Hand-over note, after the visit to the mobile-robot laboratory

They need a right-hand, five-finger robotic hand of human size for their robot arm. It will pick small parts between thumb and forefinger, use human tools and carry bags and crates by the handle. Each finger must close independently, and the thumb must swing across the palm as well as bend. We expect to build 300 a year.

**Must do**
- Press with 32 N at the tip of every finger and of the thumb.
- Carry 20 kg hanging from the four closed fingers, with the arm pointing down. The arm's stop button cuts the supply, and the load must not drop.
- Close a finger in 0.4 s or less.
- Feel contact on fingers, thumb and palm, with at least 400 touch points.
- Survive a knock on the back of an open finger. They hit shelf edges every week.
- Last one million closings, in dry indoor rooms.

**Limits**
- At most 220 mm from mounting face to longest fingertip, hand open. Palm body at most 100 mm wide.
- At most 700 g.
- 24 V supply, 120 W at the peak, with CAN.
- The arm is full: all drives and electronics sit in front of the mounting face. No wire may show outside.

**Fixed by the arm**
- The wrist is 58 mm outside, flush with the arm, and takes a spigot in a 51 mm bore.
- Eight radial M2.5 screws, 45° apart, 5.5 mm above the face; the first is 22.5° from the socket.
- The arm's lead ends in an XT30 (2+2) plug, which enters at the back of the wrist.

**Our side**
We are a small precision machining shop. At this volume we can't carry tools for cast metal or moulded hard plastic, and every hand is put together at a bench by hand.

## Design

**What the brief asks of the joints**

With 32 N at the tip, 38 mm from a long finger's middle joint, that joint must hold 1.2 N·m. The 20 kg puts about 50 N on each finger. With the handle at most 24 mm from the knuckle axis, that is 1.2 N·m at the knuckle, and it must hold without current.

**1. Six motors for eleven joints**

Each finger has a knuckle and a middle joint; the thumb has a swivel, a base and a tip joint. A motor in every joint would mean eleven. Five more at 13 g add 65 g before any gears, and a 26 mm motor leaves 7 mm for gears and pivots between the little finger's axes, 33 mm apart. So each finger has one motor, the thumb has two, and the outer joints are coupled.

**2. Rigid links, not tendons**

A tendon on an 8 mm pulley would carry 1.2 N·m / 4 mm = 300 N. A 1 mm rope would bend round only eight times its diameter, which is poor for a million closings. A stainless link, 3.42 mm thick, crosses from the back of the knuckle bracket to the palm side of the outer segment. At 32 N it pulls 283 N over a waist of 2.6 × 3.42 mm, or 32 MPa of plain pull; the bar's 0.8 mm bow raises this to about 90 MPa beside the upper eye.

**3. A screw that holds when the stop button is pressed**

A ball screw wastes less power but runs back under load, so six axes would need six brakes. An M4 × 0.7 screw has a lead angle of about 3.6°, against a friction angle of 6.6° for a greased thread at 0.10, so it locks under a steady load. The four fingers still need brakes against shaking, but the thumb's two axes don't, and no load hangs on a brake alone. The price is a thread efficiency of about 0.35.

**4. Motor beside the screw**

In line, motor and screw would put the little finger's drive inside the wrist ring. Side by side, each of the five palm actuators reaches 45.4 mm beyond its seat. Its gear case is 13.6 mm wide, so four fit side by side, though the fingers' axes draw together toward the wrist. Two spur stages, 8:25 and 8:38, give 14.8:1. The ratio comes from a small second pinion, since more teeth on the wheels would widen the gear cases, which clear the frame's ribs by only 0.5 mm.

- Peak pull: 14.7 mN·m × 14.8 × 0.866 × 0.34 × 2π / 0.7 mm = 575 N; friction in guide and pins leaves 500 N.
- Speed at rated load: 48,000 rpm / 14.8 × 0.7 mm = 38 mm/s.
- The closing pull presses the housing against the knuckle bar, so its two M1.6 screws carry little more than the opening loads and the lead screw's reaction torque.

**5. What each axis needs and gets**

- **Fingers.** The ring finger, fully open, is worst. Its outer segment turns 2.54 times as fast as its base, so the tip load acts at 31 + 2.54 × 38 = 127 mm. That takes 4.07 N·m. At a friction of 0.15 the coupled joint's pins ask another 0.22 N·m and the knuckle pin 0.17 N·m, which makes 4.46 N·m. The rod gives 500 N × 9.14 mm = 4.57 N·m. With nine teeth on the second pinion it would give only 4.07 N·m, 9% too little.
- **Thumb base.** Gears of 10.5:1 give 409 N, and the nut's ways leave 319 N. The weakest place is about 10° closed: 319 N × 9.6 mm / 79 mm = 39 N.
- **Swivel.** A sideways 32 N, 51 mm from the axis with the thumb fully open, needs 1.6 N·m. The crank gives 500 N × 6.6 mm = 3.3 N·m.

**6. A finger that folds when struck**

The T-link's crossbar pin sits at the lower end of a slot in the base segment. Closing pulls on solid metal. A blow on the finger's back lets the segment fold while the pin rides up 5 mm against two springs. Opening therefore works through those springs: an estimated 3.6 N each, or about 0.5 N at the tip.

**7. A thumb that meets the forefinger**

The swivel shaft runs in two ball bearings in a drum at the heel of the palm and turns through 98°. The bracket's foot is a 7° wedge, which leans the swung-in thumb toward the fingers. The base moves 55°, and two side links turn the tip. The thumb's motor stands over its screw inside the long segment.

**8. Pivots for a million closings**

At the fingers' knuckles and middle joints, hardened 420 stainless pins run in phosphor bronze bushes; the coupling links turn straight on their pins. Each finger pivot pin is fast in its fork, so wear stays in the bushes. The knuckle pin carries about 750 N at the peak, hence 3 mm. The T-link is phosphor bronze: 500 N over 2.24 × 2.5 mm beside its pin is 89 MPa. Its crossbar is worse off: where the fillets end, it bends at about 250 N × 4.1 mm / 7.3 mm³ = 140 MPa.

**9. One stiff path to the wrist**

A 10 mm deep ladder frame in 7075 joins wrist ring and knuckle bar. Five M2.5 screws and a dowel hold the bar on three ribs. It seats on one rib's end; the other two are 0.3 mm short, so they can't fight over its position. The covers are separate from this path, though webs in the palm shell pass a grip to the frame.

**10. Power, touch and leads**

A squeeze takes 3.5² × 5.7 Ω = 70 W. Two at once would exceed 120 W, so the controller tightens fingers in turn and each screw holds. Seven touch arrays give 472 points. A finger's flex runs inside its base segment; the thumb's leads pass through the 4 mm bore of the swivel shaft. Boards for power and control lie in the wrist and behind the frame.

**Making, at 300 a year**

- **Frame, knuckle bar, brackets, base segments, thumb frame:** milled 7075. Inside corners carry cutter radii.
- **Outer segments, thumb tip, drum, housings, gear cases:** milled 6061.
- **Wrist ring, swivel shaft, screws, rods, bushes:** turned, with milled details where needed.
- **Gears and lay shafts:** 420 stainless, turned, hobbed and hardened.
- **Coupling links:** cut from 304 plate, then reamed.
- **Covers and thumb shells:** PA12, printed from powder and painted; no tool is needed.
- **Pads:** nitrile rubber, pressed in small moulds and bonded.
- **Bought:** motors, potentiometers, bearings, touch arrays, socket, dowels, clips and screws.

**Assembly**

1. Build and test the actuators. Bond touch arrays and pads.
2. Build each finger round its base segment: springs and T-link first, then the bracket with its coupling link, then the outer segment. Mount fingers and actuators on the knuckle bar, inner fingers first.
3. Fix the bar to the frame.
4. Build the drum with its crank and actuator; fix it with two headed dowels and four screws. A claw can draw the dowels for service.
5. Fit the palm shell, then the thumb on its shaft, and thread its leads.
6. Fit the wrist ring, power board and main board, and plug in.
7. Close the back cover and set the zeros. To reach the main board later, take the hand off the arm first, since the cover's foot screw is reached through the wrist's bore.

**Check against the brief**

The model that follows still lacks three changes called for below. Those for the 20 kg and for CAN hold up its release; the one for the visible flexes must be in before delivery.

- **Tip force, 32 N:** not yet shown. The ring finger fully open has only 2% to spare, 4.57 N·m against 4.46 N·m, and that assumes a thread friction of 0.10; at 0.11 it falls short. The rod's pull must be measured before release: if friction in guide and pins leaves less than 488 N of it, the motor's peak current must rise, and its 3.5 A plug must be changed to suit. This pose and the others, and the thumb with its calculated 39 N, are to be tested.
- **20 kg, supply cut:** missed as long as the arm can shake the load loose. A steady load is held by calculation: 1.2 N·m / 6.4 mm = 188 N on a self-locking screw. The 1.2 N·m exceeds the motor's continuous 0.46 N·m, so the load is held, not worked. Shaking can make a greased thread creep and drop the load on someone, so each finger's motor needs a brake that springs shut without current. Room must be found for four, within the 57 g left below 700 g, and the hold is then to be tested on a shaking arm.
- **Closing in 0.4 s:** to be tested. The gears take 13.0 mm / 38 mm/s = 0.34 s at rated load, which leaves 0.06 s for starting and stopping.
- **Touch points, 400:** met, 472.
- **Knocks and one million closings:** to be tested. Pivot pins, T-link crossbars and screw threads are the pieces to watch.
- **Length, 220 mm:** met, about 199 mm fully open.
- **Palm width, 100 mm:** met, 90 mm with the drum.
- **Mass, 700 g:** not yet shown. The design mass is 615 g, but a sum over the pieces suggests about 643 g without the four brakes, so the first hand must be weighed with them.
- **24 V, 120 W:** met only with fingers tightened in turn, at 70 W for each squeeze.
- **CAN:** open. The socket has two signal contacts for it, but the main board's circuit isn't in the model yet; it must be drawn, then tried on the arm.
- **Drives ahead of the face:** met; the nearest item, the socket, begins 4.2 mm ahead of it.
- **Arm interface:** met on diameters (58 and 51 mm), screws (eight M2.5, 5.5 mm above the face) and plug, provided that the arm's spigot is hollow and open at the socket, which reaches into the bore. The laboratory has still to be asked about this.
- **No wire showing:** missed in part. No lead runs outside the hand, but the fingers' touch flexes can be seen in the open knuckles from the palm side. A limp rubber flap must cover each knuckle there; whether it folds clear of the T-link, and whether the feeble opening springs can still move it, has to be tested.

Accepted weak spots: fingers open feebly, the knuckles are unsealed, and about 1.7 mm of play is expected at a fingertip, which a small spring takes up. A three-finger pinch needs an object that spans index and middle finger.

design.py (build123d, millimetres) builds the pieces and their assembly, and ends with product, the parts list, where each made piece names the folder of its shop programs. Part 1 of 4:

FILE: design.py
"""X-Hand: right five-finger linkage hand with six screw drives and eleven joints."""
import functools
import math
from bisect import bisect
from collections import defaultdict, namedtuple
from itertools import accumulate

from build123d import *


# ---- Wrist
RING_D, RING_H, RING_BORE, RING_WEB_Z = 58, 14, 51, 11.3  # the bore takes the arm adapter's spigot
MOUNT_HOLES, MOUNT_D, MOUNT_Z = 8, 2.5, 5.5  # radial threads
SLIT_Z, SLIT_H, SLIT_DEPTH = 11.2, 0.6, 0.35
SOCKET_W, SOCKET_H, SOCKET_L, SOCKET_Z, SOCKET_Y = 12.6, 5.2, 9, 4.2, -28.2  # XT30 (2+2), right-angled
# Its legs, as x, distance behind the mouth and the board's hole: power tails 5 apart, signal tails, and anchors 11 apart
POWER_TAILS, SIGNAL_TAILS = [(-1, 13.1, 1.9), (4, 13.1, 1.9)], [(-4.5, 13.1, 0.9), (-4.5, 11.1, 0.9)]
ANCHORS = [(side * 5.5, 3.1, 1) for side in (-1, 1)]
NOTCH_W, NOTCH_END = 13, -9.6
TONGUE_HALF, TONGUE_END = 6.8, -26.4  # the power board reaches over the anchors, behind the notch's lips
FRAME_FEET, FRAME_DOWELS = [(-19.5, -3), (-15.5, -13.2), (20.5, -6), (14, 7.5)], [(-13.5, -6.5), (12, -2)]
SHELL_FEET, FOOT_SINK = [(-11.5, -20), (3, 23)], 1

# ---- Boards
POWER_D, POWER_T, POWER_Z = 40, 1.2, SOCKET_Z + SOCKET_H
POWER_HOLES = [(side * x, y) for side in (-1, 1) for x, y in ((10, -13), (7, 15.5))]
MAIN_LEFT, MAIN_RIGHT, MAIN_TOP, MAIN_FOOT = -28, 25, 91.5, 29.5
MAIN_OUTLINE = [(-18.5, MAIN_FOOT, 1), (-2.5, MAIN_FOOT, 1), (-2.5, 42.5, 1), (MAIN_RIGHT, 42.5, 1), (MAIN_RIGHT, 87, 1), (20.5, MAIN_TOP, 1),
                (MAIN_LEFT, MAIN_TOP, 1), (MAIN_LEFT, 37, 1), (-18.5, 37, 1)]
MAIN_T, MAIN_Y, POWER_WIRES_Y = 0.8, -11.6, -11.2
MAIN_HOLES = [(-21, 72.25), (-1.25, 72.25), (17.5, 56), (-4.8, 44.3)]
MAIN_PLUGS = {"index": (MAIN_LEFT, 85.75, 270), "middle": (-1.25, MAIN_TOP, 180), "ring": (14.75, MAIN_TOP, 180), "little": (MAIN_RIGHT, 64.5, 90),
              "swivel": (MAIN_LEFT, 64, 270), "thumb": (MAIN_LEFT, 48, 270), "palm": (MAIN_RIGHT, 47.5, 90),
              "power": (-10.5, MAIN_FOOT, 0)}  # x and z of each mouth, and its turn
FLEX_BESIDE, TOUCH_BEHIND = 8, 10  # beside a motor's plug lies the socket of its sensors, and behind that the socket of a touch array
# Each axis has a junction board: its Hall sensors and its potentiometer plug in at one edge, and the flex to the main board at the other
JUNCTION_W, JUNCTION_L, JUNCTION_T, HALL_X, POT_X, JOINED_X, FLEX_LEVEL = 9.6, 8, 0.8, 1.9, -2.4, 1.65, 0.45

# ---- Palm covers
WALL, CORNER, BLEND, EDGE_DRAFT = 1.5, 7, 2.8, 0.2
PALM_SIDES = [(10, -10, 10), (22, -22, 23), (26, -26.5, 30.3), (30, -29.6, 34.8), (34, -32.2, 37.7), (38, -35.1, 39.1), (42, -37.1, 39.6),
              (50, -38.5, 40.1), (67, -40.1, 40.8), (86, -41.7, 41.6), (102, -42.6, 42.1), (120, -43, 42.3)]  # z, thumb side, little-finger side
BACK_X, BACK_Y, BACK_R = -2, -17.7, 330
PALM_X, PALM_Y, PALM_R = -7, 17.3, 125  # hollow of the palm
BULGE_Z, BULGE_SLOPE = 34.5, 0.39
HEEL_Z, HEEL_SLOPE = 20.5, 2.0
COVER_CORNERS = [[(-43.6, 101), (-40, 106), (-45, 106)], [(42.6, 91), (40, 95.5), (44, 95.5)]]  # x, z
COVER_SCREWS = [(-22.2, -11.3, 104), (0.9, -11.8, 102.2), (22.6, -9.1, 95.4)]  # top of each head
COVER_BOSS_D, COVER_BOSS_L = 5.2, 2.2
VENT, VENT_D = (33.8, 42.2), 1.2  # x, z
SIDE_SCREWS = [(-42.9, 3.2, 98.6), (41.7, 6.4, 88.5)]  # the first stands proud; the second is sunk
PAD_OUTLINE = [(31.5, 80.5, 5), (16.2, 84.7, 2), (12, 88.8, 2), (-1.2, 90.6, 2), (-5.6, 94.6, 2), (-20.6, 94.8, 2), (-22.7, 93.2, 2),
               (-37.5, 91.5, 4),
               (-35.1, 68.4, 5), (-28.4, 61.6, 12), (-24, 44.6, 3), (-4.8, 44.6, 4), (-3.8, 35.5, 3), (-0.6, 32.5, 3), (1.8, 29, 2.5), (17, 29, 6), (25, 39, 20),
               (29.6, 62, 60)]  # x, z
PAD_SINK, PAD_T, RIB_H, RIB_W, RIB_PITCH, RIB_Z = 0.4, 1.3, 0.5, 1.8, 3.7, 33
RIB_ENDS = [(2, 16.5), (-1, 19.5), (-1.5, 21.5), (-2, 23), (-23, 24.5), (-24, 25.5), (-25.1, 26.5), (-26.2, 27.2), (-27.8, 27.8), (-30.5, 28.1),
            (-33, 28.4), (-33.5, 28.6), (-34, 28.8), (-34.3, 23), (-34.6, 13.5), (-35, -1.5), (-20.5, -6.5)]
FILM_T = 0.3  # touch arrays
PALM_WEBS = [((-19.5, 58.5), (-20.4, 82)), ((-1.7, 58.5), (-1.2, 80)), ((15.6, 53.5), (17.4, 71)), ((11.5, 26), (11.5, 39)),
             ((-4.5, 42), (-4.5, 45.4))]  # x and z of the ends of the webs by which the palm bears on the frame
PALM_WEB_T, BACKING_T = 2, 3.2

# ---- Fingers. A finger's frame has its origin on the knuckle axis, y to the palm side and z to the tip.
Finger = namedtuple("Finger", "name knuckle fan yaw base outer")
FINGERS = [Finger("index", (-34.2, 0, 110.5), -6, -7, 36, 23), Finger("middle", (-11.2, -2.5, 113), -0.5, 0, 41, 27),
           Finger("ring", (11, -1, 108), 3, 8, 36, 27), Finger("little", (31.3, 2.5, 100), 6.5, 15, 33, 19)]
BASE_LEAN, OUTER_LEAN, KNUCKLE_RANGE = 6, 10, (-4, 76)
BASE_W, FORK_W, TONGUE_W, BRACKET_W, SLOT_W = 16.4, 9.2, 8.8, 10, 3.7
BASE_BACK, BASE_BACK_TIP, BASE_PALM, BASE_PALM_TIP, RIDGE_SLOPE = -7.7, -3.9, 10.6, 9, 0.05
WINDOW_Z, CROSSBAR_WINDOW_Z, PALM_WEB_END, LEG_FLOOR = 14.3, 10.8, 9.4, -2.3
KNUCKLE_R, MIDDLE_R, TONGUE_R = 4, 3.5, 3.1
PIVOT_D, PIVOT_GRIP, PIVOT_HEAD = 3, 15.4, 0.7
BUSH_D, BUSH_L, BUSH_FLANGE_D, BUSH_FLANGE_T = 4, 2.5, 5, 0.5
PIN_D, PLAY = 2, 0.04
END_PLAY = 0.2  # between a fork and its tongue's bushes: more than fork, tongue and both flanges scatter together
PIN_PLAY, PIN_PRESS = 0.03, 0.02  # a pin is ground to run in its link or bushes, and to a seat under its head that is fast in the fork
LINK_FOOT, LINK_HEAD = (-4.5, 7), (5.6, 4.9)  # on the bracket; on the outer segment
LINK_T, LINK_EYE, LINK_WAIST, WASHER_T = 3.42, 2.2, 2.6, 0.76
WINDOW_W = BRACKET_W + 2 * WASHER_T + END_PLAY  # the fork at the knuckle takes the bracket and its two tab washers
LINK_BOW = 0.8  # the coupling link leans away from the middle pivot and leaves the sensor lead its way
CROSSBAR, CROSSBAR_D, CROSSBAR_L, CROSSBAR_FILLET, FOLD_TRAVEL = (7.5, 6.8), 4.2, 11.4, 1.6, 5
SPRING_X, SPRING_Y, SPRING_D, SPRING_WIRE, SPRING_SEAT = 4.3, 6.8, 2.5, 0.35, 21.5
TIP_BEND, TIP_L, BED_Y, PAD_START, OUTER_W, LITTLE_W = 27, 19, 2.1, 8.3, 15.8, 14.4
SCALLOP_Z, GROOVE_PITCH, GROOVE_W, GROOVE_DEPTH = 4.9, 2, 0.6, 0.35  # beside the outer segments' tongues; across the digits' pads
SEAT_Z, DECK_Z, RAIL_Z, BAR_UNDER, BAR_BACK, BAR_WALL, BAR_FRONT = -4.5, -12.5, -20, -11, -8, -6.2, 14.8
BAR_ENDS, GROOVE_END = (-40.7, 39.4), -5.6
LEAD_HOLE, LEAD_BUSH_BORE, LEAD_BUSH_L, LEAD_BUSH_Z = 3.4, 2.8, 6, -13.5
BRACKET_SCREW_Y, BRACKET_DOWEL_X, LEAD_Y = -3.7, 3.2, 2.8
RIB_TOPS, RIB_HALF = [(-21.7, 94.5), (-0.5, 92.5), (19.2, 84.5)], 3  # x, z of the laps with the bar
RIB_RELIEFS = (0, 0.3, 0.3)  # the bar seats on the first rib's end alone, and the dowel in the second places it
FRAME_Y, GUSSET_Y, LAP_Y, FOOT_Y, LAP_L = (-9.5, 0.5), -6, -2.5, 4, 11
LAP_HOLES = [(x, z - down) for x, z in RIB_TOPS for down in (2.7, 8.3)]
LAP_DOWEL = LAP_HOLES.pop(2)  # the others take screws

# ---- Actuator. Its frame has its origin on the rod
ROD_Y, ROD_D, ROD_L, CLEVIS_Z, CLEVIS_W, CLEVIS_SLOT, CLEVIS_DEPTH = 9.5, 6, 30.7, -2.3, 5, 2.6, 3.5
ROD_OUT = CLEVIS_Z - RAIL_Z
STOP_D, STOP_L, STOP_OUT, STOP_IN = 7.8, 3.6, 1.6, 12.9  # the rod's collar meets the guide so far out, and the housing's floor so far in
ROD_FLOOR = ROD_OUT - ROD_L - STOP_IN
SCREW_D, LEAD, SCREW_TIP, THREAD_END = 4, 0.7, -4.3, -27  # M4
# Two stages of spur gears lead from the motor's pinion over a lay shaft to the screw. The pinions' teeth are shifted out, the wheels' in.
GEAR_MODULE, GEAR_SHIFT, BACKLASH, TOPPING = 0.3, 0.45, 0.015, 0.03  # the pinions are topped, so that their tips keep a land
Stage = namedtuple("Stage", "pinion wheel top width")
FIRST, SECOND = Stage(8, 25, -39.6, 1.2), Stage(8, 38, -41, 2.2)
THUMB_SECOND = SECOND._replace(wheel=27, top=22)  # the thumb's screw has a smaller gear
MOTOR_Y, FIRST_CENTRES, SECOND_CENTRES = -11, *(GEAR_MODULE * (s.pinion + s.wheel) / 2 for s in (FIRST, SECOND))
LAY_Y = (MOTOR_Y ** 2 + SECOND_CENTRES ** 2 - FIRST_CENTRES ** 2) / (2 * MOTOR_Y)
LAY = (math.sqrt(SECOND_CENTRES ** 2 - LAY_Y ** 2), LAY_Y)
TO_SCREW, TO_MOTOR = (math.degrees(math.atan2(y - LAY[1], -LAY[0])) for y in (0, MOTOR_Y))  # seen from the lay shaft
LAY_D, LAY_BUSH_D, LAY_BUSH_L, SPLINE_D, SPLINE_PLAY = 2, 3, 1.5, 2.7, 0.04
MOTOR_D, MOTOR_NOSE_D, MOTOR_NOSE_L, MOTOR_SHAFT_D = 12, 5.5, 2.5, 1.2
NOSE_D, NOSE_PITCH, NOSE_L, SHAFT_D = 10, 0.5, 3, 3  # the bearing nut's thread; the end of a screw, which carries its gear
# Coreless motors, with torques in mN m. The drivers keep them to peak_amps, for the 0.3 s of a squeeze, and under top_rpm.
Motor = namedtuple("Motor", "length ohms per_amp rated peak_amps top_rpm ratio efficiency")
PALM_MOTOR = Motor(26, 5.7, 4.2, 2.1, 3.5, 60000, FIRST.wheel / FIRST.pinion * SECOND.wheel / SECOND.pinion, 0.97 ** 2 * 0.92)  # two meshes; the bushes
THUMB_MOTOR = PALM_MOTOR._replace(top_rpm=30000, ratio=FIRST.wheel / FIRST.pinion * THUMB_SECOND.wheel / THUMB_SECOND.pinion)
VOLTS, SCREW_EFFICIENCY = 24, 0.97 * 0.35  # its bearings; the greased thread, which locks itself under a steady load; against shaking the fingers still need brakes
HOUSING_L, COLUMN_W, CASE_R, PLATE_T, FLANGE_W, FLANGE_T, SPIGOT_L = 39, 10.8, 6.8, 3, 17.8, 3.5, 0.4
FLANGE_SCREWS, FLANGE_SCREW_D, FLUTE_R = [(side * 7.3, 3.4) for side in (-1, 1)], 1.6, 1.65  # screw and driver go straight past the gear case, along its flutes
THRUST_D, THRUST_H, COLLAR_D, COLLAR_H = 9, 4, 7.6, 1.2
COLLAR_Z = -32.5  # underside of the screw's collar, which has a thrust bearing on each face
POCKET_STEP, POCKET_FLOOR, COVER_STEP, COVER_FLOOR, COVER_BOSS_Z = -41.1, -43.5, -41.8, -44.3, -45.4
CASE_SCREWS = [(-4.7, -7.6), (4.3, -12.6)]  # their heads lie in the cover's step
GUIDE_D, GUIDE_HEAD_L, GUIDE_LIP = 9, 2.8, 8.2  # the guide pilots the housing in its seat, behind a lip of that bore
GUIDE_L = ROD_L - ROD_OUT - STOP_L - STOP_OUT
WIPER_D, WIPER_H, WIPER_SEAT, WIPER_Z = 2, 2.6, 1.4, STOP_L / 2 - ROD_L  # a sprung plunger in a hole, which presses on the sealed track's foil
POT_Y, POT_W, POT_L, POT_T, POT_TRAVEL = 5.1, 8.8, 20, 1.5, 16
POT_Z = ROD_OUT + WIPER_Z + (STOP_OUT - STOP_IN) / 2
STEM_T, DRIVE_LINK_L, DRIVE_LINK_EYE, DRIVE_LINK_WAIST = 2.5, 8, 2.05, 2.2

# ---- Thumb drum. Its frame has z on the swivel axis.
DRUM_AT, DRUM_LEAN, DRUM_R = (-35, 21, 11.5), 12, 12.5
CAP_BOTTOM, BAND_Z, CAP_Z, HOOD_Z, FLANK, HOOD_X = -1, (7.5, 20), 24, 29.5, 18, 27
SWIVEL_OPEN, SWIVEL_RANGE = 6, (-10, 88)
HEADING, ROD_OFFSET, ROD_LEVEL, SEAT_END, CRANK_R, CRANK_OPEN = 40, 8.3, 14.75, -1.6, 9, 52  # the rod meets its stops 1 degree past the range
DRUM_SCREWS = [(10.4 * math.cos(math.radians(a)), 10.4 * math.sin(math.radians(a))) for a in (150, 215, 280)]
CAP_SCREWS = [(9.4, 5.4), (10.8, 0.6)]
BAND_SCREWS, HOOD_SCREWS = [(-24.2, 25.8), (-24.2, 31.5)], [(-15.5, 43.5), (-10.5, 43.5)]  # x, z
BAND_DOWEL, HOOD_DOWEL, DOWEL_REACH, CLAW_GAP = (-20.1, 33.8), (-20.5, 41), 3, 0.9  # a claw goes under their heads and draws them
FLANGE_HOLES = [(x, y) for x in (-2.2, 2.8) for y in (-5.6, 5.6)]
PLATE_Z, PLATE_R, CHEEK_Y = (24.4, 30), 11, (7.8, 9.8)
HOOD_SCREW = (-7.6, 32.3)
THUMB_TILT = 7  # the bracket's foot is a wedge: swung in, the thumb leans toward the fingers and meets the index pad on pad

# ---- Thumb. Its frame has its origin on the base pivot, x to the pad and z to the tip.
THUMB_PIVOT, THUMB_LEAN, THUMB_RANGE = (-16.9, 39.5), 29, (-8, 47)
TIP_PIVOT, TIP_PIN, SIDE_LINK_FOOT = (11.3, 57.6), (1.5, 56.8), (4.8, -2.5)
HORN_PIN, NUT_PIN_X, THUMB_AXIS_X = (7.3, -6.1), 10.4, 5
SIDE_LINK_Y, SIDE_LINK_T, THUMB_W = 6.3, 1.21, 15.4
SHELL_SCREWS, SHELL_HEAD_Y = [(8.9, 17), (9, 27.8)], 10.6
THUMB_BED = [(15.5, 9.5), (13.4, 53.5)]
THUMB_ROWS = [(-10, -8.1, 15.8, 11.4, 4.5), (5, -8.2, 15.9, 11.4, 4.5), (18.5, -7.2, 15.4, 11.2, 4.5), (34, -5.2, 14.6, 10.6, 4.2),
              (52, -3, 13.8, 9.2, 3.5), (62, -1.7, 19, 9.1, 3.5)]  # z, back, front, half width, radius of the back's corners
CROWN_X, CROWN, THUMB_TAPER = 4.5, 0.8, [(12.2, 3), (9.2, 52)]  # the taper as y, z
TIP_ROWS = [(-9, 7.7, -9, 3, -3), (-3, 7.7, -10.2, 3, -3.5), (3.7, 7.7, -11.2, 3, -4.5), (12, 7.5, -9.4, 2.8, -5.2), (19.5, 7.1, -8.3, 1.5, -5.1),
            (23.8, 6.3, -8.2, -0.1, -5.2), (26.5, 4.8, -7.9, -2, -5.4), (28, 2.8, -7.2, -3.8, -5.6),
            (28.5, 0.9, -6.2, -5.1, -5.7)]  # z, half width, back, front, widest line
TIP_BED = [(6, 7.8), (-6.5, 7, 2), (-5, 16.2, 20), (-5.9, 30)]

PITCH = {1.6: 0.35, 2: 0.4, 2.5: 0.45, 3: 0.5, SCREW_D: LEAD, MOTOR_NOSE_D: NOSE_PITCH, NOSE_D: NOSE_PITCH}
LEAD_IN, DOWEL_PRESS, DOWEL_SLIP = 0.3, PIN_D - 0.02, PIN_D + 0.05
WAFER_H = 0.6
SUNK_HEAD, SINK_D = {2: (3.8, 1.2), 3: (5.5, 1.65)}, {2: 4.4, 3: 6.3}  # ISO 7046 and ISO 14581 heads, across and high; ISO 15065 countersinks
UP, DOWN, LEFT, RIGHT, FORE, AFT = (0, 0, 1), (0, 0, -1), (-1, 0, 0), (1, 0, 0), (0, 1, 0), (0, -1, 0)


# ---- Frames
def turned(point, degrees):
    """A point (to the palm side, to the tip) after bending by so many degrees."""
    c, s = math.cos(math.radians(degrees)), math.sin(math.radians(degrees))
    return point[0] * c + point[1] * s, point[1] * c - point[0] * s


def spot(frame, *point):
    return (frame * Pos(*point)).position


def way(frame, direction):
    return spot(frame, *direction) - frame.position


def facing(at, out, across=None):
    return Location(Plane(at, x_dir=across, z_dir=out))


def knuckle(f):
    return Pos(f.knuckle) * Rot(0, f.fan, 0) * Rot(0, 0, f.yaw)


def base_frame(f):
    return knuckle(f) * Rot(-BASE_LEAN, 0, 0)


def outer_frame(f):
    return base_frame(f) * Pos(0, 0, f.base) * Rot(-OUTER_LEAN, 0, 0)


def link_length(base):
    y, z = turned(LINK_HEAD, OUTER_LEAN)
    return math.dist(LINK_FOOT, turned((y, z + base), BASE_LEAN))


def link_frame(start, end, axis):
    """z from one pin to the other, x along the pins."""
    return facing(start, end - start, axis)


T_LINK_L = math.dist(turned(CROSSBAR, BASE_LEAN), (ROD_Y, CLEVIS_Z))
DRUM = Pos(DRUM_AT) * Rot(-DRUM_LEAN, 0, 0)
ARM = Rot(0, 0, HEADING)  # in the drum: y along the swivel rod
CRANK_PIN = (CRANK_R * math.cos(math.radians(CRANK_OPEN)), CRANK_R * math.sin(math.radians(CRANK_OPEN)))
ARM_END = CRANK_PIN[1] - math.sqrt(DRIVE_LINK_L ** 2 - (ROD_OFFSET - CRANK_PIN[0]) ** 2) - ROD_OUT
SWIVEL = DRUM * Rot(0, 0, SWIVEL_OPEN)
TILT = Pos(0, 0, 27) * Rot(-THUMB_TILT, 0, 0) * Pos(0, 0, -27)
BRACKET = SWIVEL * TILT
IN_BRACKET = Pos(THUMB_PIVOT[0], 0, THUMB_PIVOT[1]) * Rot(0, -THUMB_LEAN, 0)
THUMB = BRACKET * IN_BRACKET
TIP = THUMB * Pos(TIP_PIVOT[0], 0, TIP_PIVOT[1]) * Rot(0, THUMB_LEAN, 0)
TIP_LOBE = turned((TIP_PIN[0] - TIP_PIVOT[0], TIP_PIN[1] - TIP_PIVOT[1]), -THUMB_LEAN)
NUT_Z = HORN_PIN[1] + math.sqrt(DRIVE_LINK_L ** 2 - (NUT_PIN_X - HORN_PIN[0]) ** 2)
ACTUATORS = [knuckle(f) * Pos(0, ROD_Y, RAIL_Z) for f in FINGERS] + [DRUM * ARM * facing((ROD_OFFSET, ARM_END, ROD_LEVEL), FORE, LEFT)]


# ---- Sketches and solids that several pieces use
def outline(*corners):
    """A flat face through corners (u, v) or (u, v, radius)."""
    points, arcs = [Vector(c[0], c[1]) for c in corners], []
    for k, (p, c) in enumerate(zip(points, corners)):
        a, b = (points[k - 1] - p).normalized(), (points[(k + 1) % len(points)] - p).normalized()
        half, r = math.radians(a.get_angle(b)) / 2, c[2] if len(c) > 2 else 0
        centre = p + (a + b).normalized() * r / math.sin(half) if r else p
        arcs.append([p + a * r / math.tan(half), centre - (a + b).normalized() * r if r else None, p + b * r / math.tan(half), centre])
    for before, arc in zip(arcs[-1:] + arcs[:-1], arcs[:]):
        if (before[3] - arc[3]).length < 1e-6:  # two corners that make one arc
            arc[:2] = before[0], before[2]
            arcs.remove(before)
    edges = [Edge.make_three_point_arc(*arc[:3]) for arc in arcs if arc[1] is not None]
    edges += [Edge.make_line(a[2], b[0]) for a, b in zip(arcs, arcs[1:] + arcs[:1]) if (a[2] - b[0]).length > 1e-6]
    face = Face(Wire(edges))
    return face if face.normal_at().Z > 0 else -face


def prism(face, axis, low, high):
    """A face drawn in (y, z), (x, z) or (x, y), extruded along "x", "y" or "z"."""
    plane = {"x": Plane.YZ.offset(low), "y": Plane.XZ.offset(-high), "z": Plane.XY.offset(low)}[axis]
    return Solid.extrude(plane * face, plane.z_dir * (high - low))


def block(x, y, z):
    return Solid.make_box(x[1] - x[0], y[1] - y[0], z[1] - z[0], Plane((x[0], y[0], z[0])))


def round_bar(d, at, along, length):
    return Solid.make_cylinder(d / 2, length, Plane(at, z_dir=along))


def lathe(*corners):
    """A solid of revolution about z from corners (r, z)."""
    return Solid.revolve(Plane.XZ * outline(*corners), 360, Axis.Z)


def both(width):
    return -width / 2, width / 2


# kind: drill, tap and ream go through; blind and blind tap end in the drill's point; flat has a flat floor; sink is a countersink of that diameter
Bore = namedtuple("Bore", "at along d depth kind", defaults=["drill"])


def drill_depth(bore):
    return bore.depth + 2 * PITCH[bore.d] if bore.kind == "blind tap" else bore.depth


def lead_in(bore):
    """Seats and pin bores are chamfered; a bush is led in by the seat of its flange, and a square mouth is only deburred."""
    return "ream" in bore.kind and "square" not in bore.kind and bore.d != BUSH_D and bore.depth > LAY_BUSH_L


def drill(bores):
    """Cuts the bores out of the part that is being built."""
    tools = []
    for b in bores:
        r = b.d / 2
        core = r - PITCH[b.d] / 2 if b.kind == "blind tap" else r
        floor = [(core, drill_depth(b)), (0, drill_depth(b) + 0.6 * core)] if "blind" in b.kind else [(0, b.depth)]
        side = [(r, 0), (r, b.depth), (core, b.depth)] if b.kind == "blind tap" else [(r, 0)] if b.kind == "blind" else [(r, 0), (r, b.depth)]
        if lead_in(b):
            side = [(r + LEAD_IN, 0), (r, LEAD_IN), *side[1:]]
        tools.append(facing(b.at, b.along) * (lathe((0, 0), (r, 0), (0, r)) if b.kind == "sink" else lathe((0, 0), *side, *floor)))
    add(tools, mode=Mode.SUBTRACT)


def head_seat(at, inward):
    """The seat of an M2 countersunk head in a printed cover: no wider than the head."""
    d = SUNK_HEAD[2][0] + 0.1
    rim = (SINK_D[2] - d) / 2
    return [Bore(at, inward, d, rim), Bore(tuple(Vector(at) + Vector(inward) * rim), inward, d, 2, "sink")]


def bush_bores(frame, width, proud=0.0):
    """A bore along x for two flanged bushes, with the seats on which their flanges stop."""
    seats = [Bore((side * width / 2, 0, 0), (-side, 0, 0), BUSH_FLANGE_D + 0.2, BUSH_FLANGE_T - proud, "flat") for side in (-1, 1)]
    return carried(frame, [Bore((-width / 2, 0, 0), RIGHT, BUSH_D, width, "ream"), *seats])


def carried(frame, bores):
    return [b._replace(at=tuple(spot(frame, *b.at)), along=tuple(way(frame, b.along))) for b in bores]


def smooth(rows, s):
    """The row at s, on curves through the rows that never overshoot them."""
    k = min(max(bisect([r[0] for r in rows], s) - 1, 0), len(rows) - 2)
    rate = lambda i, j: (rows[i + 1][j] - rows[i][j]) / (rows[i + 1][0] - rows[i][0])
    h, t, out = rows[k + 1][0] - rows[k][0], (s - rows[k][0]) / (rows[k + 1][0] - rows[k][0]), []
    for j in range(1, len(rows[0])):
        before, here, after = rate(max(k - 1, 0), j), rate(k, j), rate(min(k + 1, len(rows) - 2), j)
        p, q = (2 * a * here / (a + here) if a * here > 0 else 0 for a in (before, after))
        out.append((1 + 2 * t) * (1 - t) ** 2 * rows[k][j] + t * (1 - t) ** 2 * h * p + t * t * (3 - 2 * t) * rows[k + 1][j] + t * t * (t - 1) * h * q)
    return out


def oval(z, half, back, front, widest, full):
    """A digit's section at z. full: 2 for an ellipse, 3 for a full shape, as (back, front)."""
    edges = []
    for side, high, power in ((1, back - widest, full[0]), (-1, front - widest, full[1])):
        bulge = lambda v: math.copysign(abs(v) ** (2 / power), v)
        fine = [Vector(side * half * bulge(math.cos(k * math.pi / 200)), widest + high * bulge(math.sin(k * math.pi / 200)) * (0 < k < 200), z)
                for k in range(201)]
        run = [0, *accumulate((b - a).length for a, b in zip(fine, fine[1:]))]
        marks = [(bisect(run, run[-1] * k / 10) - 1, run[-1] * k / 10) for k in range(1, 10)]
        points = [fine[0], *(fine[i] + (fine[i + 1] - fine[i]) * ((s - run[i]) / (run[i + 1] - run[i])) for i, s in marks), fine[-1]]
        edges.append(Edge.make_spline(points, [Vector(0, math.copysign(run[-1] / 10, high) * k, 0) for k in (1, -1)], parameters=list(range(11)),
                                      scale=False))
    return Wire(edges)


def digit(rows, full, count):
    """A smooth solid along z through rows (z, half width, back, front, widest line)."""
    run = [0, *accumulate(math.hypot(b[0] - a[0], b[1] - a[1]) for a, b in zip(rows, rows[1:]))]
    table = [(s, *r) for s, r in zip(run, rows)]
    return Solid.make_loft([oval(*smooth(table, run[-1] * k / (count - 1)), full) for k in range(count)])


def arched(corners, flat=6.7):
    """A section (y, z, half width of the flat) carried across the four knuckles: straight at each finger, sloping in between."""
    wires = []
    for f in FINGERS:
        for side in (-1, 1):
            end = (f, side) in ((FINGERS[0], -1), (FINGERS[-1], 1))
            wires.append(Wire.make_polygon([spot(knuckle(f), side * (20 if end else c[2] if len(c) > 2 else flat), *c[:2]) for c in corners]))
    return Solid.make_loft(wires, ruled=True)


def lobed(r, centre, lobe, blend=1.65):
    """A disc round the origin with a smaller one at centre, which runs into it with a cutter's radius."""
    far, a, b = Vector(centre), r + blend, lobe + blend
    turn = math.degrees(math.acos((a * a + far.length ** 2 - b * b) / (2 * a * far.length)))
    hubs = [far.normalized().rotate(Axis.Z, side * turn) * a for side in (-1, 1)]
    on_disc, on_lobe = [hub * r / a for hub in hubs], [far + (hub - far) * lobe / b for hub in hubs]
    with BuildSketch() as sketch:
        with BuildLine():
            ThreePointArc(on_disc[0], far.normalized() * -r, on_disc[1])
            ThreePointArc(on_lobe[0], far + far.normalized() * lobe, on_lobe[1])
            for hub, start, end in zip(hubs, on_disc, on_lobe):
                ThreePointArc(start, hub + ((start + end) / 2 - hub).normalized() * blend, end)
        make_face()
    return sketch.face()


def eye_link(length, eye, waist, bow=0.0):
    """A link's outline along v: two eyes and a slimmer bar, which meets the second eye bow off its middle."""
    with BuildSketch() as link:
        with Locations((0, 0), (0, length)):
            Circle(eye)
        add(outline((-waist / 2, 0), (waist / 2, 0), (bow + waist / 2, length), (bow - waist / 2, length)))
        fillet([v for v in link.vertices() if abs(abs(v.X - bow * v.Y / length) - waist / 2) < 1e-6], 1.7)
    return link.face()


# ---- Finger pieces
def base_half(length):
    return (PIVOT_GRIP if length == FINGERS[3].base else BASE_W) / 2


def base_holes(length):
    half = base_half(length)
    through = [Bore((-PIVOT_GRIP / 2, 0, z), RIGHT, PIVOT_D, PIVOT_GRIP, "ream") for z in (0, length)]
    seats = [Bore((side * half, 0, z), (-side, 0, 0), 4.3, half - PIVOT_GRIP / 2, "flat") for z in (0, length)
             for side in (-1, 1) if 2 * half > PIVOT_GRIP]
    springs = [Bore((side * SPRING_X, SPRING_Y, WINDOW_Z - 1), UP, SPRING_D + 0.2, SPRING_SEAT - WINDOW_Z + 1, "flat") for side in (-1, 1)]
    grease = [Bore((side * half, SPRING_Y, 16.5), (-side, 0, 0), 1.6, half - SPRING_X) for side in (-1, 1)]
    return seats + through + springs + grease


@functools.cache
def make_base_segment(length):
    rise, drop, wide = length - 5, BASE_BACK_TIP - BASE_BACK, base_half(length)
    radius, web_end = (rise ** 2 + drop ** 2) / (2 * drop), length - PALM_WEB_END
    spine = Axis((0, BASE_BACK + radius, 5), LEFT)
    with BuildPart() as part:
        with BuildSketch(Plane.XY.offset(5), mode=Mode.PRIVATE) as crown:
            with BuildLine():
                ThreePointArc((-wide, BASE_BACK + 0.7), (0, BASE_BACK), (wide, BASE_BACK + 0.7))
                Polyline((wide, BASE_BACK + 0.7), (wide, 16), (-wide, 16), (-wide, BASE_BACK + 0.7))
            make_face()
            fillet(crown.vertices().sort_by(Axis.Y)[:2], 1.6)
        revolve(crown.face().rotate(spine, -9), spine, 36)
        ear = length + MIDDLE_R
        add(prism(outline((-9, 1.6), (-KNUCKLE_R, 1.6, 1.6), (-KNUCKLE_R, -KNUCKLE_R, KNUCKLE_R), (KNUCKLE_R, -KNUCKLE_R, KNUCKLE_R),
                          (KNUCKLE_R, 2.4, 2), (12, 5),
                          (12, web_end), (5.2, web_end, 1.7), (3.3, length - 3.5, 4), (3.3, ear, MIDDLE_R), (-4.4, ear, MIDDLE_R), (-4.4, length - 3),
                          (-9, length - 3)),
                  "x", -10, 10), mode=Mode.INTERSECT)
        # the palm face falls away from a ridge
        for side in (-1, 1):
            split(bisect_by=Plane((0, BASE_PALM, 3), z_dir=(side * RIDGE_SLOPE, 1, (BASE_PALM - BASE_PALM_TIP) / (web_end - 2))), keep=Keep.BOTTOM)
        half = WINDOW_W / 2  # the windows' corners have the cutters' radii
        windows = [prism(outline((-half, -6), (half, -6), (half, WINDOW_Z, 1.25), (-half, WINDOW_Z, 1.25)), "y", -10, -3),
                   prism(outline((-half, -6), (half, -6), (half, WINDOW_Z, 1.65), (-half, WINDOW_Z, 1.65)), "y", -3,
                         SPRING_Y + CROSSBAR_D / 2 + 0.25),
                   prism(outline((-half, -6), (half, -6), (half, CROSSBAR_WINDOW_Z, 0.85), (-half, CROSSBAR_WINDOW_Z, 0.85)), "y", 0, 12),
                   prism(outline((-half, web_end + 0.6, 1.65), (0, web_end - 1.4, 5), (half, web_end + 0.6, 1.65), (half, length - 3.8, 1.65),
                                 (-half, length - 3.8, 1.65)), "y", LEG_FLOOR, 12),
                   block(both(FORK_W), (LEG_FLOOR, 12), (length - 6, ear + 1)), block(both(FORK_W), (-10, 12), (length - 3.3, ear + 1))]
        add(windows, mode=Mode.SUBTRACT)
        # tunnel for the coupling link and the sensor lead
        for back, end in ((-5.5, 18.5), (-4.2, 22), (LEG_FLOOR - 0.3, min(web_end, 27)), (LEG_FLOOR + 0.1, web_end + 1)):
            add(prism(outline((-3.25, back, 3.25), (3.25, back, 3.25), (3.25, 6.6, 3.25), (-3.25, 6.6, 3.25)), "z", WINDOW_Z - 1, end),
                mode=Mode.SUBTRACT)
        # the crossbar's pin rides up this slot when the finger is struck
        with BuildSketch(Plane.YZ):
            SlotCenterPoint(((CROSSBAR[0] + SPRING_Y) / 2, CROSSBAR[1] + FOLD_TRAVEL / 2), CROSSBAR, PIN_D + 0.06)
        extrude(amount=BASE_W, both=True, mode=Mode.SUBTRACT)
        drill(base_holes(length))
    return part.part


def make_long_base_segment():
    return make_base_segment(FINGERS[1].base)


def make_medium_base_segment():
    return make_base_segment(FINGERS[0].base)


def make_short_base_segment():
    return make_base_segment(FINGERS[3].base)


SLOPE, OUTER_FULL = math.tan(math.radians(TIP_BEND)), (3, 2.6)


@functools.cache
def outer_skin(bend):
    """The outer segment with its pad: straight up to the fixed bend, then leaning to a round tip."""
    half = (LITTLE_W if bend == FINGERS[3].outer else OUTER_W) / 2
    rows = [(2, half, -4, 8, 2.5), (9, half - 0.1, -4, 8, 2.5), (bend - 6, half - 0.45, -4, 7.9, 2.5), (bend - 1, half - 0.6, -4, 8.5, 2.6),
            (bend + 1.5, half - 0.7, -4 + 1.5 * SLOPE, 9.1, 3.1)]
    for run, size in ((6, 1), (TIP_L - 7, 0.96), (TIP_L - 4, 0.84), (TIP_L - 2, 0.64), (TIP_L - 0.6, 0.37), (TIP_L, 0.1)):
        widest, front = -4 + run * SLOPE + 5.8 - 0.07 * run, 6 - 0.07 * run
        rows.append((bend + run, (half - 0.7 - 0.03 * run) * size, widest - (5.8 - 0.07 * run) * size, widest + front * size, widest))
    return digit(rows, OUTER_FULL, 34)


def bed_line(bend):
    """Where the pad lies on the outer segment, as (y, z). It wraps the fingertip, with which a pinch is made."""
    return [(BED_Y, PAD_START), (BED_Y, bend + 0.8), ((TIP_L + 3) * SLOPE - 1, bend + TIP_L + 3)]


def pad_room(bend):
    start, knee, end = bed_line(bend)
    return prism(outline(start, (*knee, 4), end, (25, end[1]), (25, PAD_START)), "x", -12, 12)


BUSH_PROUD = (FORK_W - END_PLAY - TONGUE_W) / 2  # the flanges set the end play
OUTER_HOLES = [*bush_bores(Location(), TONGUE_W, BUSH_PROUD), Bore((-TONGUE_W / 2, *LINK_HEAD), RIGHT, PIN_D, TONGUE_W, "ream")]


@functools.cache
def make_outer_segment(bend):
    with BuildPart() as part:
        add(outer_skin(bend))
        add(prism(outline((-8, 0), (-8, 3), (-3.2, 3, 1.7), (-2, 3.9, 2), (1.6, 3.9, 1.7), (2.6, 7.6, 1.7), (12, 7.6), (12, 0)), "x", -12, 12),
            mode=Mode.SUBTRACT)
        with BuildSketch(Plane.YZ):
            Circle(TONGUE_R)
            with Locations(LINK_HEAD):
                Circle(LINK_EYE)
            add(outline((-TONGUE_R, 0), (2.2, -2.18), (7.1, 3.29), (LINK_HEAD[0] + LINK_EYE, LINK_HEAD[1]), (LINK_HEAD[0] + LINK_EYE, 8),
                        (-TONGUE_R, 8)))
        extrude(amount=TONGUE_W / 2, both=True)
        add(pad_room(bend), mode=Mode.SUBTRACT)
        for side in (-1, 1):
            inner, outer = side * TONGUE_W / 2, side * 12
            add(prism(outline((inner, 0), (outer, 0), (outer, SCALLOP_Z), (inner, SCALLOP_Z, 1.25)), "y", -6, BED_Y), mode=Mode.SUBTRACT)
        half = SLOT_W / 2
        add(prism(outline((-half, -5), (half, -5), (half, 4, 1.25), (-half, 4, 1.25)), "y", -6, 10), mode=Mode.SUBTRACT)
        add(prism(outline((-half, 0), (half, 0), (half, 12, 1.65), (-half, 12, 1.65)), "y", LEG_FLOOR, 10), mode=Mode.SUBTRACT)
        drill(OUTER_HOLES)
    return part.part


def finger_film(bend, gap=0.0):
    start, knee, end = bed_line(bend)
    lean = math.degrees(math.atan2(end[0] - knee[0], end[1] - knee[1]))
    y, z = turned((0, TIP_L - 4 + gap), lean)
    dy, dz = turned((FILM_T, 0), lean)
    low, inner = PAD_START + 1.2 - gap, (knee[0] + FILM_T, knee[1] - FILM_T * math.tan(math.radians(lean / 2)), 4 - FILM_T)
    return prism(outline((start[0], low), (*knee, 4), (knee[0] + y, knee[1] + z), (knee[0] + y + dy, knee[1] + z + dz), inner,
                         (start[0] + FILM_T, low)), "x", *both(8 + 2 * gap))


@functools.cache
def make_finger_array(bend):
    with BuildPart() as part:
        add(finger_film(bend))
    return part.part


def pad_groove(skin, z):
    """Across a pad that faces +y; it runs out in the flanks."""
    box = (skin & Face.make_rect(60, 60, Plane.XY.offset(z))).bounding_box()
    floor = oval(z - GROOVE_W / 2, box.max.X + 0.5, box.min.Y - 1, box.max.Y - GROOVE_DEPTH, box.center().Y + 0.5, OUTER_FULL)
    return block(both(24), (box.center().Y + 1, 30), (z - GROOVE_W / 2, z + GROOVE_W / 2)) - Solid.extrude(Face(floor), (0, 0, GROOVE_W))


@functools.cache
def make_finger_pad(bend):
    with BuildPart() as part:
        add(outer_skin(bend))
        add(pad_room(bend), mode=Mode.INTERSECT)
        add([pad_groove(outer_skin(bend), z) for z in range(math.ceil(PAD_START) + 2, bend + TIP_L - 5, GROOVE_PITCH)], mode=Mode.SUBTRACT)
        add(finger_film(bend, 0.2), mode=Mode.SUBTRACT)
    return part.part


def make_long_outer_segment():
    return make_outer_segment(FINGERS[1].outer)


def make_medium_outer_segment():
    return make_outer_segment(FINGERS[0].outer)


def make_short_outer_segment():
    return make_outer_segment(FINGERS[3].outer)


def make_long_finger_pad():
    return make_finger_pad(FINGERS[1].outer)


def make_medium_finger_pad():
    return make_finger_pad(FINGERS[0].outer)


def make_short_finger_pad():
    return make_finger_pad(FINGERS[3].outer)


BRACKET_HOLES = [*bush_bores(Location(), BRACKET_W), Bore((-TONGUE_W / 2, *LINK_FOOT), RIGHT, PIN_D, TONGUE_W, "ream"),
                 Bore((0, BRACKET_SCREW_Y, SEAT_Z), UP, 2.5, 5.4, "blind tap"),
                 *(Bore((side * BRACKET_DOWEL_X, BRACKET_SCREW_Y, SEAT_Z), UP, DOWEL_SLIP, 3.9, "blind") for side in (-1, 1))]

def make_knuckle_bracket():
    back, top = BAR_WALL + 0.1, LINK_FOOT[1] + 2.4
    with BuildPart() as part:
        add(prism(outline((back + 1, SEAT_Z), (1.5, SEAT_Z), (3.8, -2.2, 3.2), (3.8, 3.6, 3.6), (-2.1, 3.6, 1.7), (-2.1, top, 2.4), (-6.9, top, 2.4),
                          (-6.9, 4.5, 3),
                          (back, 0.5, 3), (back, SEAT_Z + 1)), "x", *both(BRACKET_W)))
        for side in (-1, 1):
            add(block(sorted((side * TONGUE_W / 2, side * BRACKET_W)), (-9, 5), (4.6, 12)), mode=Mode.SUBTRACT)
        add(block(both(SLOT_W), (-9, 5), (LINK_FOOT[1] - LINK_EYE - 0.3, 12)), mode=Mode.SUBTRACT)
        drill(BRACKET_HOLES)
    return part.part


def flat_link(length, eye, waist, thickness, holes, bow=0.0):
    with BuildPart() as part:
        add(prism(eye_link(length, eye, waist, bow), "x", *both(thickness)))
        drill(link_holes(length, thickness, holes))
    return part.part


def link_holes(length, thickness, sizes):
    return [Bore((thickness / 2, 0, z), LEFT, d, thickness, "ream") for z, d in zip((0, length), sizes)]


def make_long_coupling_link():
    return flat_link(link_length(FINGERS[1].base), LINK_EYE, LINK_WAIST, LINK_T, (PIN_D, PIN_D), LINK_BOW)


def make_medium_coupling_link():
    return flat_link(link_length(FINGERS[0].base), LINK_EYE, LINK_WAIST, LINK_T, (PIN_D, PIN_D), LINK_BOW)


def make_short_coupling_link():
    return flat_link(link_length(FINGERS[3].base), LINK_EYE, LINK_WAIST, LINK_T, (PIN_D, PIN_D), LINK_BOW)


DRIVE_LINK_HOLES = link_holes(DRIVE_LINK_L, STEM_T, (PIN_D + 0.03, PIN_D + 0.03))


def make_drive_link():
    return flat_link(DRIVE_LINK_L, DRIVE_LINK_EYE, DRIVE_LINK_WAIST, STEM_T, (PIN_D + 0.03, PIN_D + 0.03))


T_LINK_HOLES = [Bore((STEM_T / 2, 0, 0), LEFT, PIN_D, STEM_T, "ream"), Bore((CROSSBAR_L / 2, 0, T_LINK_L), LEFT, PIN_D + 0.03, CROSSBAR_L, "ream")]


def make_t_link():
    """The crossbar is blended into the stem, and its pin is set in retaining compound, so that its wall carries no hoop stress."""
    r, stem, end = CROSSBAR_D / 2, STEM_T / 2, CROSSBAR_L / 2
    half = [(r, end), (r, stem, CROSSBAR_FILLET), (2 * T_LINK_L, stem)]
    with BuildPart() as part:
        add(facing((0, 0, T_LINK_L), RIGHT, FORE) * lathe((0, end), *half, *((u, -v, *blend) for u, v, *blend in half[::-1]), (0, -end)))
        with BuildSketch(Plane.YZ):
            SlotCenterPoint((0, T_LINK_L / 2), (0, 0), CROSSBAR_D + 0.04)
        extrude(amount=CROSSBAR_L, both=True, mode=Mode.INTERSECT)
        drill(T_LINK_HOLES)
    return part.part


def make_tab_washer():
    with BuildPart() as part:
        with BuildSketch():
            add(outline((3.7, -3.7, 3.7), (3.7, 3.7, 3.7), (-2.5, 3.7, 3), (-4.5, 2.2, 1), (-7.9, 2.2, 0.8), (-7.9, -2.4, 0.6), (-3.6, -2.4, 0.6),
                        (-2.4, -3.7, 2)))
            Circle(PIVOT_D / 2 + 0.1, mode=Mode.SUBTRACT)
        extrude(amount=WASHER_T)
    return part.part


def turned_piece(*corners, bores=()):
    with BuildPart() as part:
        with BuildSketch(Plane.XZ):
            add(outline(*corners))
        revolve(axis=Axis.Z)
        if bores:
            drill(bores)
    return part.part


def bush_profile(bore, outside, length):
    return [(bore / 2, 0), (outside / 2 - 0.15, 0), (outside / 2, 0.3), (outside / 2, length), (bore / 2, length)]


BUSH_PROFILE = [*bush_profile(PIVOT_D, BUSH_D + 0.03, BUSH_L - BUSH_FLANGE_T)[:-1], (BUSH_FLANGE_D / 2, BUSH_L - BUSH_FLANGE_T),
                (BUSH_FLANGE_D / 2, BUSH_L), (PIVOT_D / 2, BUSH_L)]


def make_pivot_bush():
    return turned_piece(*BUSH_PROFILE)


def seated(profile, seat):
    """A headed pin's profile with the seat (diameter, length) by which it is fast in its fork."""
    (d, length), (r, _) = seat, profile[4]
    return [*profile[:4], (d / 2, 0), (d / 2, length - 0.2), (r, length), *profile[5:]]


PIVOT_R, PIVOT_SEAT, PIVOT_KEY = (PIVOT_D - PIN_PLAY) / 2, (PIVOT_D + PIN_PRESS, 1.8), 1.5
PIVOT_PIN_PROFILE = [(0, -PIVOT_HEAD), (1.7, -PIVOT_HEAD), (2, -0.4), (2, 0), (PIVOT_R, 0), (PIVOT_R, PIVOT_GRIP - 0.25), (1.33, PIVOT_GRIP + 0.05),
                     (0, PIVOT_GRIP + 0.05)]
PIVOT_PIN_HOLE, PIVOT_KEY_HOLE = Bore((0, 0, PIVOT_GRIP + 0.05), DOWN, 2, 4.8, "blind tap"), Bore((0, 0, -PIVOT_HEAD), UP, PIVOT_KEY, 2, "blind")


def make_pivot_pin():
    """A key in its head holds it while its screw is tightened or undone."""
    with BuildPart() as part:
        add(lathe(*seated(PIVOT_PIN_PROFILE, PIVOT_SEAT)))
        drill([PIVOT_PIN_HOLE, PIVOT_KEY_HOLE])
        with BuildSketch(Plane.XY.offset(-PIVOT_HEAD)):
            RegularPolygon(PIVOT_KEY / 2 + 0.01, 6, major_radius=False)
        extrude(amount=PIVOT_KEY, mode=Mode.SUBTRACT)
    return part.part


PIN_R = (PIN_D - PIN_PLAY) / 2
PIN_HEAD = [(0, -0.6), (1.5, -0.6), (1.8, -0.3), (1.8, 0), (PIN_R, 0)]


def clip_pin_profile(grip):
    """A headed pin with the groove of a DIN 6799 1.5 clip."""
    return [*PIN_HEAD, (PIN_R, grip), (0.75, grip), (0.75, grip + 0.5), (PIN_R, grip + 0.5), (PIN_R, grip + 1.15), (PIN_R - 0.15, grip + 1.3), (0, grip + 1.3)]


LINK_PIN_GRIP, CLEVIS_PIN_GRIP, TIP_PIN_GRIP = TONGUE_W + 0.05, CLEVIS_W + 0.05, 2 * (SIDE_LINK_Y + SIDE_LINK_T) + 0.08
LINK_PIN_SEAT, CLEVIS_PIN_SEAT, PULL_DOWEL_SEAT = ((PIN_D + PIN_PRESS, length) for length in (2.4, 1.2, CLAW_GAP + 3))
PULL_DOWEL_L = CLAW_GAP + FRAME_Y[1] - FRAME_Y[0] + DOWEL_REACH
PULL_DOWEL_PROFILE = [*PIN_HEAD[:-1], (PIN_R + 0.01, 0), (PIN_R + 0.01, PULL_DOWEL_L - LEAD_IN), (0.75, PULL_DOWEL_L), (0, PULL_DOWEL_L)]


def make_link_pin():
    return turned_piece(*seated(clip_pin_profile(LINK_PIN_GRIP), LINK_PIN_SEAT))


def make_clevis_pin():
    return turned_piece(*seated(clip_pin_profile(CLEVIS_PIN_GRIP), CLEVIS_PIN_SEAT))


def make_tip_pin():
    return turned_piece(*clip_pin_profile(TIP_PIN_GRIP))


def make_pull_dowel():
    return turned_piece(*seated(PULL_DOWEL_PROFILE, PULL_DOWEL_SEAT))


FOLD_SPRING_L = SPRING_SEAT - CROSSBAR[1] - CROSSBAR_D / 2


def make_fold_spring():
    return turned_piece((SPRING_D / 2 - SPRING_WIRE, 0), (SPRING_D / 2, 0), (SPRING_D / 2, FOLD_SPRING_L),
                        (SPRING_D / 2 - SPRING_WIRE, FOLD_SPRING_L))


RETURN_WIRE, RETURN_W, RETURN_LEG = 0.4, 3.3, 7
RETURN_R = -LEG_FLOOR - RETURN_WIRE / 2
RETURN_TIPS = [((RETURN_W - RETURN_WIRE) / 2, -RETURN_R, -RETURN_LEG), (-(RETURN_W - RETURN_WIRE) / 2, *turned((-RETURN_R, RETURN_LEG), OUTER_LEAN))]


def make_return_spring():
    with BuildPart() as part:
        with BuildSketch(Plane.YZ):
            Circle(RETURN_R + RETURN_WIRE / 2 - 0.02)
            Circle(RETURN_R - RETURN_WIRE / 2 - 0.02, mode=Mode.SUBTRACT)
        extrude(amount=RETURN_W / 2 + 0.01, both=True)
        add(round_bar(RETURN_WIRE, RETURN_TIPS[0], UP, RETURN_LEG))
        add(round_bar(RETURN_WIRE, RETURN_TIPS[1], (0, *turned((0, -1), OUTER_LEAN)), RETURN_LEG))
    return part.part


# ---- Actuator pieces
def lay_seat(z, along, wall, at=LAY):
    """A lay bush stops on the step between its seat and the pilot hole."""
    return [Bore((*at, z), along, LAY_BUSH_D, LAY_BUSH_L, "flat ream"), Bore((*at, z), along, LAY_BUSH_D - 0.2, wall)]


NUT_SEAT_Z = COLLAR_Z - THRUST_H
HOUSING_HOLES = [Bore((0, 0, 0), DOWN, GUIDE_D, GUIDE_L, "flat ream"), Bore((0, 0, 0), DOWN, STOP_D + 0.3, -ROD_FLOOR, "flat"),
                 Bore((0, 0, -HOUSING_L - SPIGOT_L), UP, NOSE_D, NOSE_L + SPIGOT_L, "flat tap"),
                 Bore((0, 0, -HOUSING_L - SPIGOT_L), UP, THRUST_D, HOUSING_L + SPIGOT_L + COLLAR_Z + COLLAR_H + THRUST_H, "flat ream"),
                 Bore((0, 0, -HOUSING_L - SPIGOT_L), UP, SCREW_D + 0.5, HOUSING_L + SPIGOT_L + ROD_FLOOR),
                 Bore((0, MOTOR_Y, -HOUSING_L - SPIGOT_L), UP, MOTOR_NOSE_D, PLATE_T + SPIGOT_L, "tap"),
                 *lay_seat(-HOUSING_L - SPIGOT_L, UP, PLATE_T + SPIGOT_L),
                 *(Bore((x, y, 0), DOWN, FLANGE_SCREW_D + 0.2, FLANGE_T) for x, y in FLANGE_SCREWS),
                 *(Bore((x, y, -HOUSING_L), UP, 1.6, PLATE_T, "tap") for x, y in CASE_SCREWS)]
COLUMN_BACK, MOTOR_FACE = MOTOR_Y + MOTOR_D / 2 + 0.1, PLATE_T - HOUSING_L
tip_radius = lambda teeth, shift: GEAR_MODULE * (teeth / 2 + 1 + shift) - TOPPING * (shift > 0)
WHEEL_ROOM, LAY_ROOM, PINION_ROOM = tip_radius(SECOND.wheel, -GEAR_SHIFT) + 0.14, tip_radius(FIRST.wheel, -GEAR_SHIFT) + 0.12, 1.9


def case_outline(gap=0.0):
    r = CASE_R + gap
    return outline((-r, r, r), (r, r, r), (r, MOTOR_Y - r, r), (-r, MOTOR_Y - r, r))


def fluted_case():
    with BuildSketch() as case:
        add(case_outline())
        with Locations(*FLANGE_SCREWS):
            Circle(FLUTE_R, mode=Mode.SUBTRACT)
    return case.face()


def make_actuator_housing():
    half, wide, ear = COLUMN_W / 2, FLANGE_W / 2, FLANGE_SCREWS[0][1] - 2.5
    with BuildPart() as part:
        add(prism(fluted_case(), "z", -HOUSING_L, MOTOR_FACE))
        add(prism(outline((-half, COLUMN_BACK), (half, COLUMN_BACK), (half, half, 1.5), (-half, half, 1.5)), "z", -HOUSING_L, 0))
        add(prism(outline((-wide, ear, 1.9), (wide, ear, 1.9), (wide, half, 1.9), (-wide, half, 1.9)), "z", -FLANGE_T, 0))
        add(prism(lobed(WHEEL_ROOM - 0.02, LAY, LAY_ROOM - 0.02, 1.67), "z", -HOUSING_L - SPIGOT_L, -HOUSING_L))  # locates and clocks the cover
        add(block(both(FLANGE_W), (POT_Y, 8), (POT_Z - POT_L / 2 - 0.1, POT_Z + POT_L / 2 + 0.1)), mode=Mode.SUBTRACT)
        with BuildSketch(Plane.XZ.offset(-POT_Y)):  # longer than the rod's travel, so that the wiper never meets its ends; the track closes it
            with Locations((0, POT_Z)):
                SlotCenterToCenter(POT_TRAVEL, WIPER_D + 0.7, rotation=90)
        extrude(amount=WIPER_H - WIPER_SEAT + 0.3, mode=Mode.SUBTRACT)
        drill(HOUSING_HOLES)
    return part.part


GEAR_COVER_HOLES = [*lay_seat(POCKET_FLOOR, DOWN, POCKET_FLOOR - COVER_BOSS_Z),
                    *(Bore((x, y, -HOUSING_L), DOWN, 1.8, -HOUSING_L - COVER_STEP) for x, y in CASE_SCREWS)]


def make_gear_cover():
    with BuildPart() as part:
        add(prism(case_outline(), "z", COVER_STEP, -HOUSING_L))
        add(prism(lobed(CASE_R, LAY, 2.6), "z", COVER_FLOOR, COVER_STEP))
        add(round_bar(LAY_BUSH_D + 1.6, (*LAY, COVER_FLOOR), DOWN, COVER_FLOOR - COVER_BOSS_Z))
        add([round_bar(2 * FLUTE_R, (x, y, COVER_FLOOR), UP, HOUSING_L) for x, y in FLANGE_SCREWS], mode=Mode.SUBTRACT)
        add(prism(lobed(WHEEL_ROOM, LAY, LAY_ROOM), "z", POCKET_STEP, -HOUSING_L), mode=Mode.SUBTRACT)
        add(round_bar(2 * PINION_ROOM, (0, MOTOR_Y, POCKET_STEP), UP, HOUSING_L), mode=Mode.SUBTRACT)
        add([round_bar(2 * r, (*centre, POCKET_FLOOR), UP, HOUSING_L) for centre, r in (((0, 0), WHEEL_ROOM), (LAY, PINION_ROOM))], mode=Mode.SUBTRACT)
        drill(GEAR_COVER_HOLES)
    return part.part


def bearing_nut_profile(bore, length, nose):
    """A bronze ring that is the screw's journal and is screwed in until its end play is gone. z = 0 is the inner face."""
    r, small = NOSE_D / 2, THRUST_D / 2 - 0.1
    return [(bore / 2, 0), (small, 0), (small + 0.2, nose), (r, nose + 0.3), (r, length), (bore / 2, length)]


def spanner_holes(length):
    return [Bore((side * 3.85, 0, length), DOWN, 1, 1, "blind") for side in (-1, 1)]


BEARING_NUT = SCREW_D, 2.8, 0.6  # bore, length, nose


def make_bearing_nut():
    return turned_piece(*bearing_nut_profile(*BEARING_NUT), bores=spanner_holes(BEARING_NUT[1]))


def gear_outline(teeth, shift, top=None, play=0.0):
    """Involute teeth of 20 degrees, with a tooth on +x. top: the radius to which they are turned down; play: what a bore for them has all round."""
    pitch, angle = GEAR_MODULE * teeth / 2, math.radians(20)
    base, tip = pitch * math.cos(angle), (top or tip_radius(teeth, shift)) + play
    root = pitch - (1.25 - shift) * GEAR_MODULE + play
    foot, thick = max(base, root), GEAR_MODULE * (math.pi / 2 + 2 * shift * math.tan(angle)) - BACKLASH + 2 * play
    roll = lambda r: math.tan(math.acos(base / r)) - math.acos(base / r)
    half = lambda r: thick / (2 * pitch) + roll(pitch) - roll(max(r, base))
    at = lambda r, a: Vector(r * math.cos(a), r * math.sin(a))
    edges, step = [], 2 * math.pi / teeth
    for a in (k * step for k in range(teeth)):
        for side in (-1, 1):
            edges += [Edge.make_line(*(at(r, a + side * half(r)) for r in (root, foot)))] if root < foot else []
            edges.append(Edge.make_three_point_arc(*(at(r, a + side * half(r)) for r in (foot, (foot + tip) / 2, tip))))
        edges.append(Edge.make_line(at(tip, a - half(tip)), at(tip, a + half(tip))))
        edges.append(Edge.make_line(at(root, a + half(root)), at(root, a + step - half(root))))
    return Face(Wire(edges))


GEAR_Z, GEAR_BORE, SHAFT_FLAT, SHAFT_END = SECOND.top, SHAFT_D + 0.05, 1.1, SECOND.top - SECOND.width


def flat_cut(low, high):
    """Takes the flat off a shaft, on +x."""
    return block((SHAFT_FLAT, 5), both(10), (low, high))


def screw_gear(stage):
    with BuildPart() as part:
        with BuildSketch():
            add(gear_outline(stage.wheel, -GEAR_SHIFT))
        extrude(amount=-stage.width)
        with BuildSketch():
            Circle(GEAR_BORE / 2)
            split(bisect_by=Plane.YZ.offset(SHAFT_FLAT + 0.02), keep=Keep.BOTTOM)
        extrude(amount=-stage.width, mode=Mode.SUBTRACT)
    return part.part


def make_spur_gear():
    return screw_gear(SECOND)


def spline_bore():
    """The lay wheel's bore takes the ends of the lay shaft's teeth, which are turned down to a spline."""
    return gear_outline(SECOND.pinion, GEAR_SHIFT, SPLINE_D / 2, SPLINE_PLAY).rotate(Axis.Z, TO_SCREW - TO_MOTOR)


def make_lay_wheel():
    with BuildPart() as part:
        with BuildSketch():
            add(gear_outline(FIRST.wheel, -GEAR_SHIFT))
            add(spline_bore(), mode=Mode.SUBTRACT)
        extrude(amount=-FIRST.width)
    return part.part


# The lay shaft floats between its two bushes. Its wheel goes over the upper journal and is bonded on the spline, against the step in its teeth.
LAY_ENDS, LAY_TEETH = (POCKET_FLOOR - LAY_BUSH_L + 0.1, -HOUSING_L - SPIGOT_L + LAY_BUSH_L - 0.1), (POCKET_FLOOR + 0.05, FIRST.top - FIRST.width)
LAY_R = (LAY_D - PIN_PLAY) / 2
LAY_PROFILE = [(0, LAY_ENDS[0]), (LAY_R - 0.15, LAY_ENDS[0]), (LAY_R, LAY_ENDS[0] + 0.15), (LAY_R, LAY_ENDS[1] - 0.15), (LAY_R - 0.15, LAY_ENDS[1]),
               (0, LAY_ENDS[1])]
LAY_BUSH_PROFILE = bush_profile(LAY_D, LAY_BUSH_D + 0.02, LAY_BUSH_L)


def make_lay_shaft():
    with BuildPart() as part:
        add(lathe(*LAY_PROFILE))
        add(prism(gear_outline(SECOND.pinion, GEAR_SHIFT), "z", *LAY_TEETH))
        add(prism(gear_outline(SECOND.pinion, GEAR_SHIFT, SPLINE_D / 2), "z", LAY_TEETH[1], FIRST.top))
    return part.part
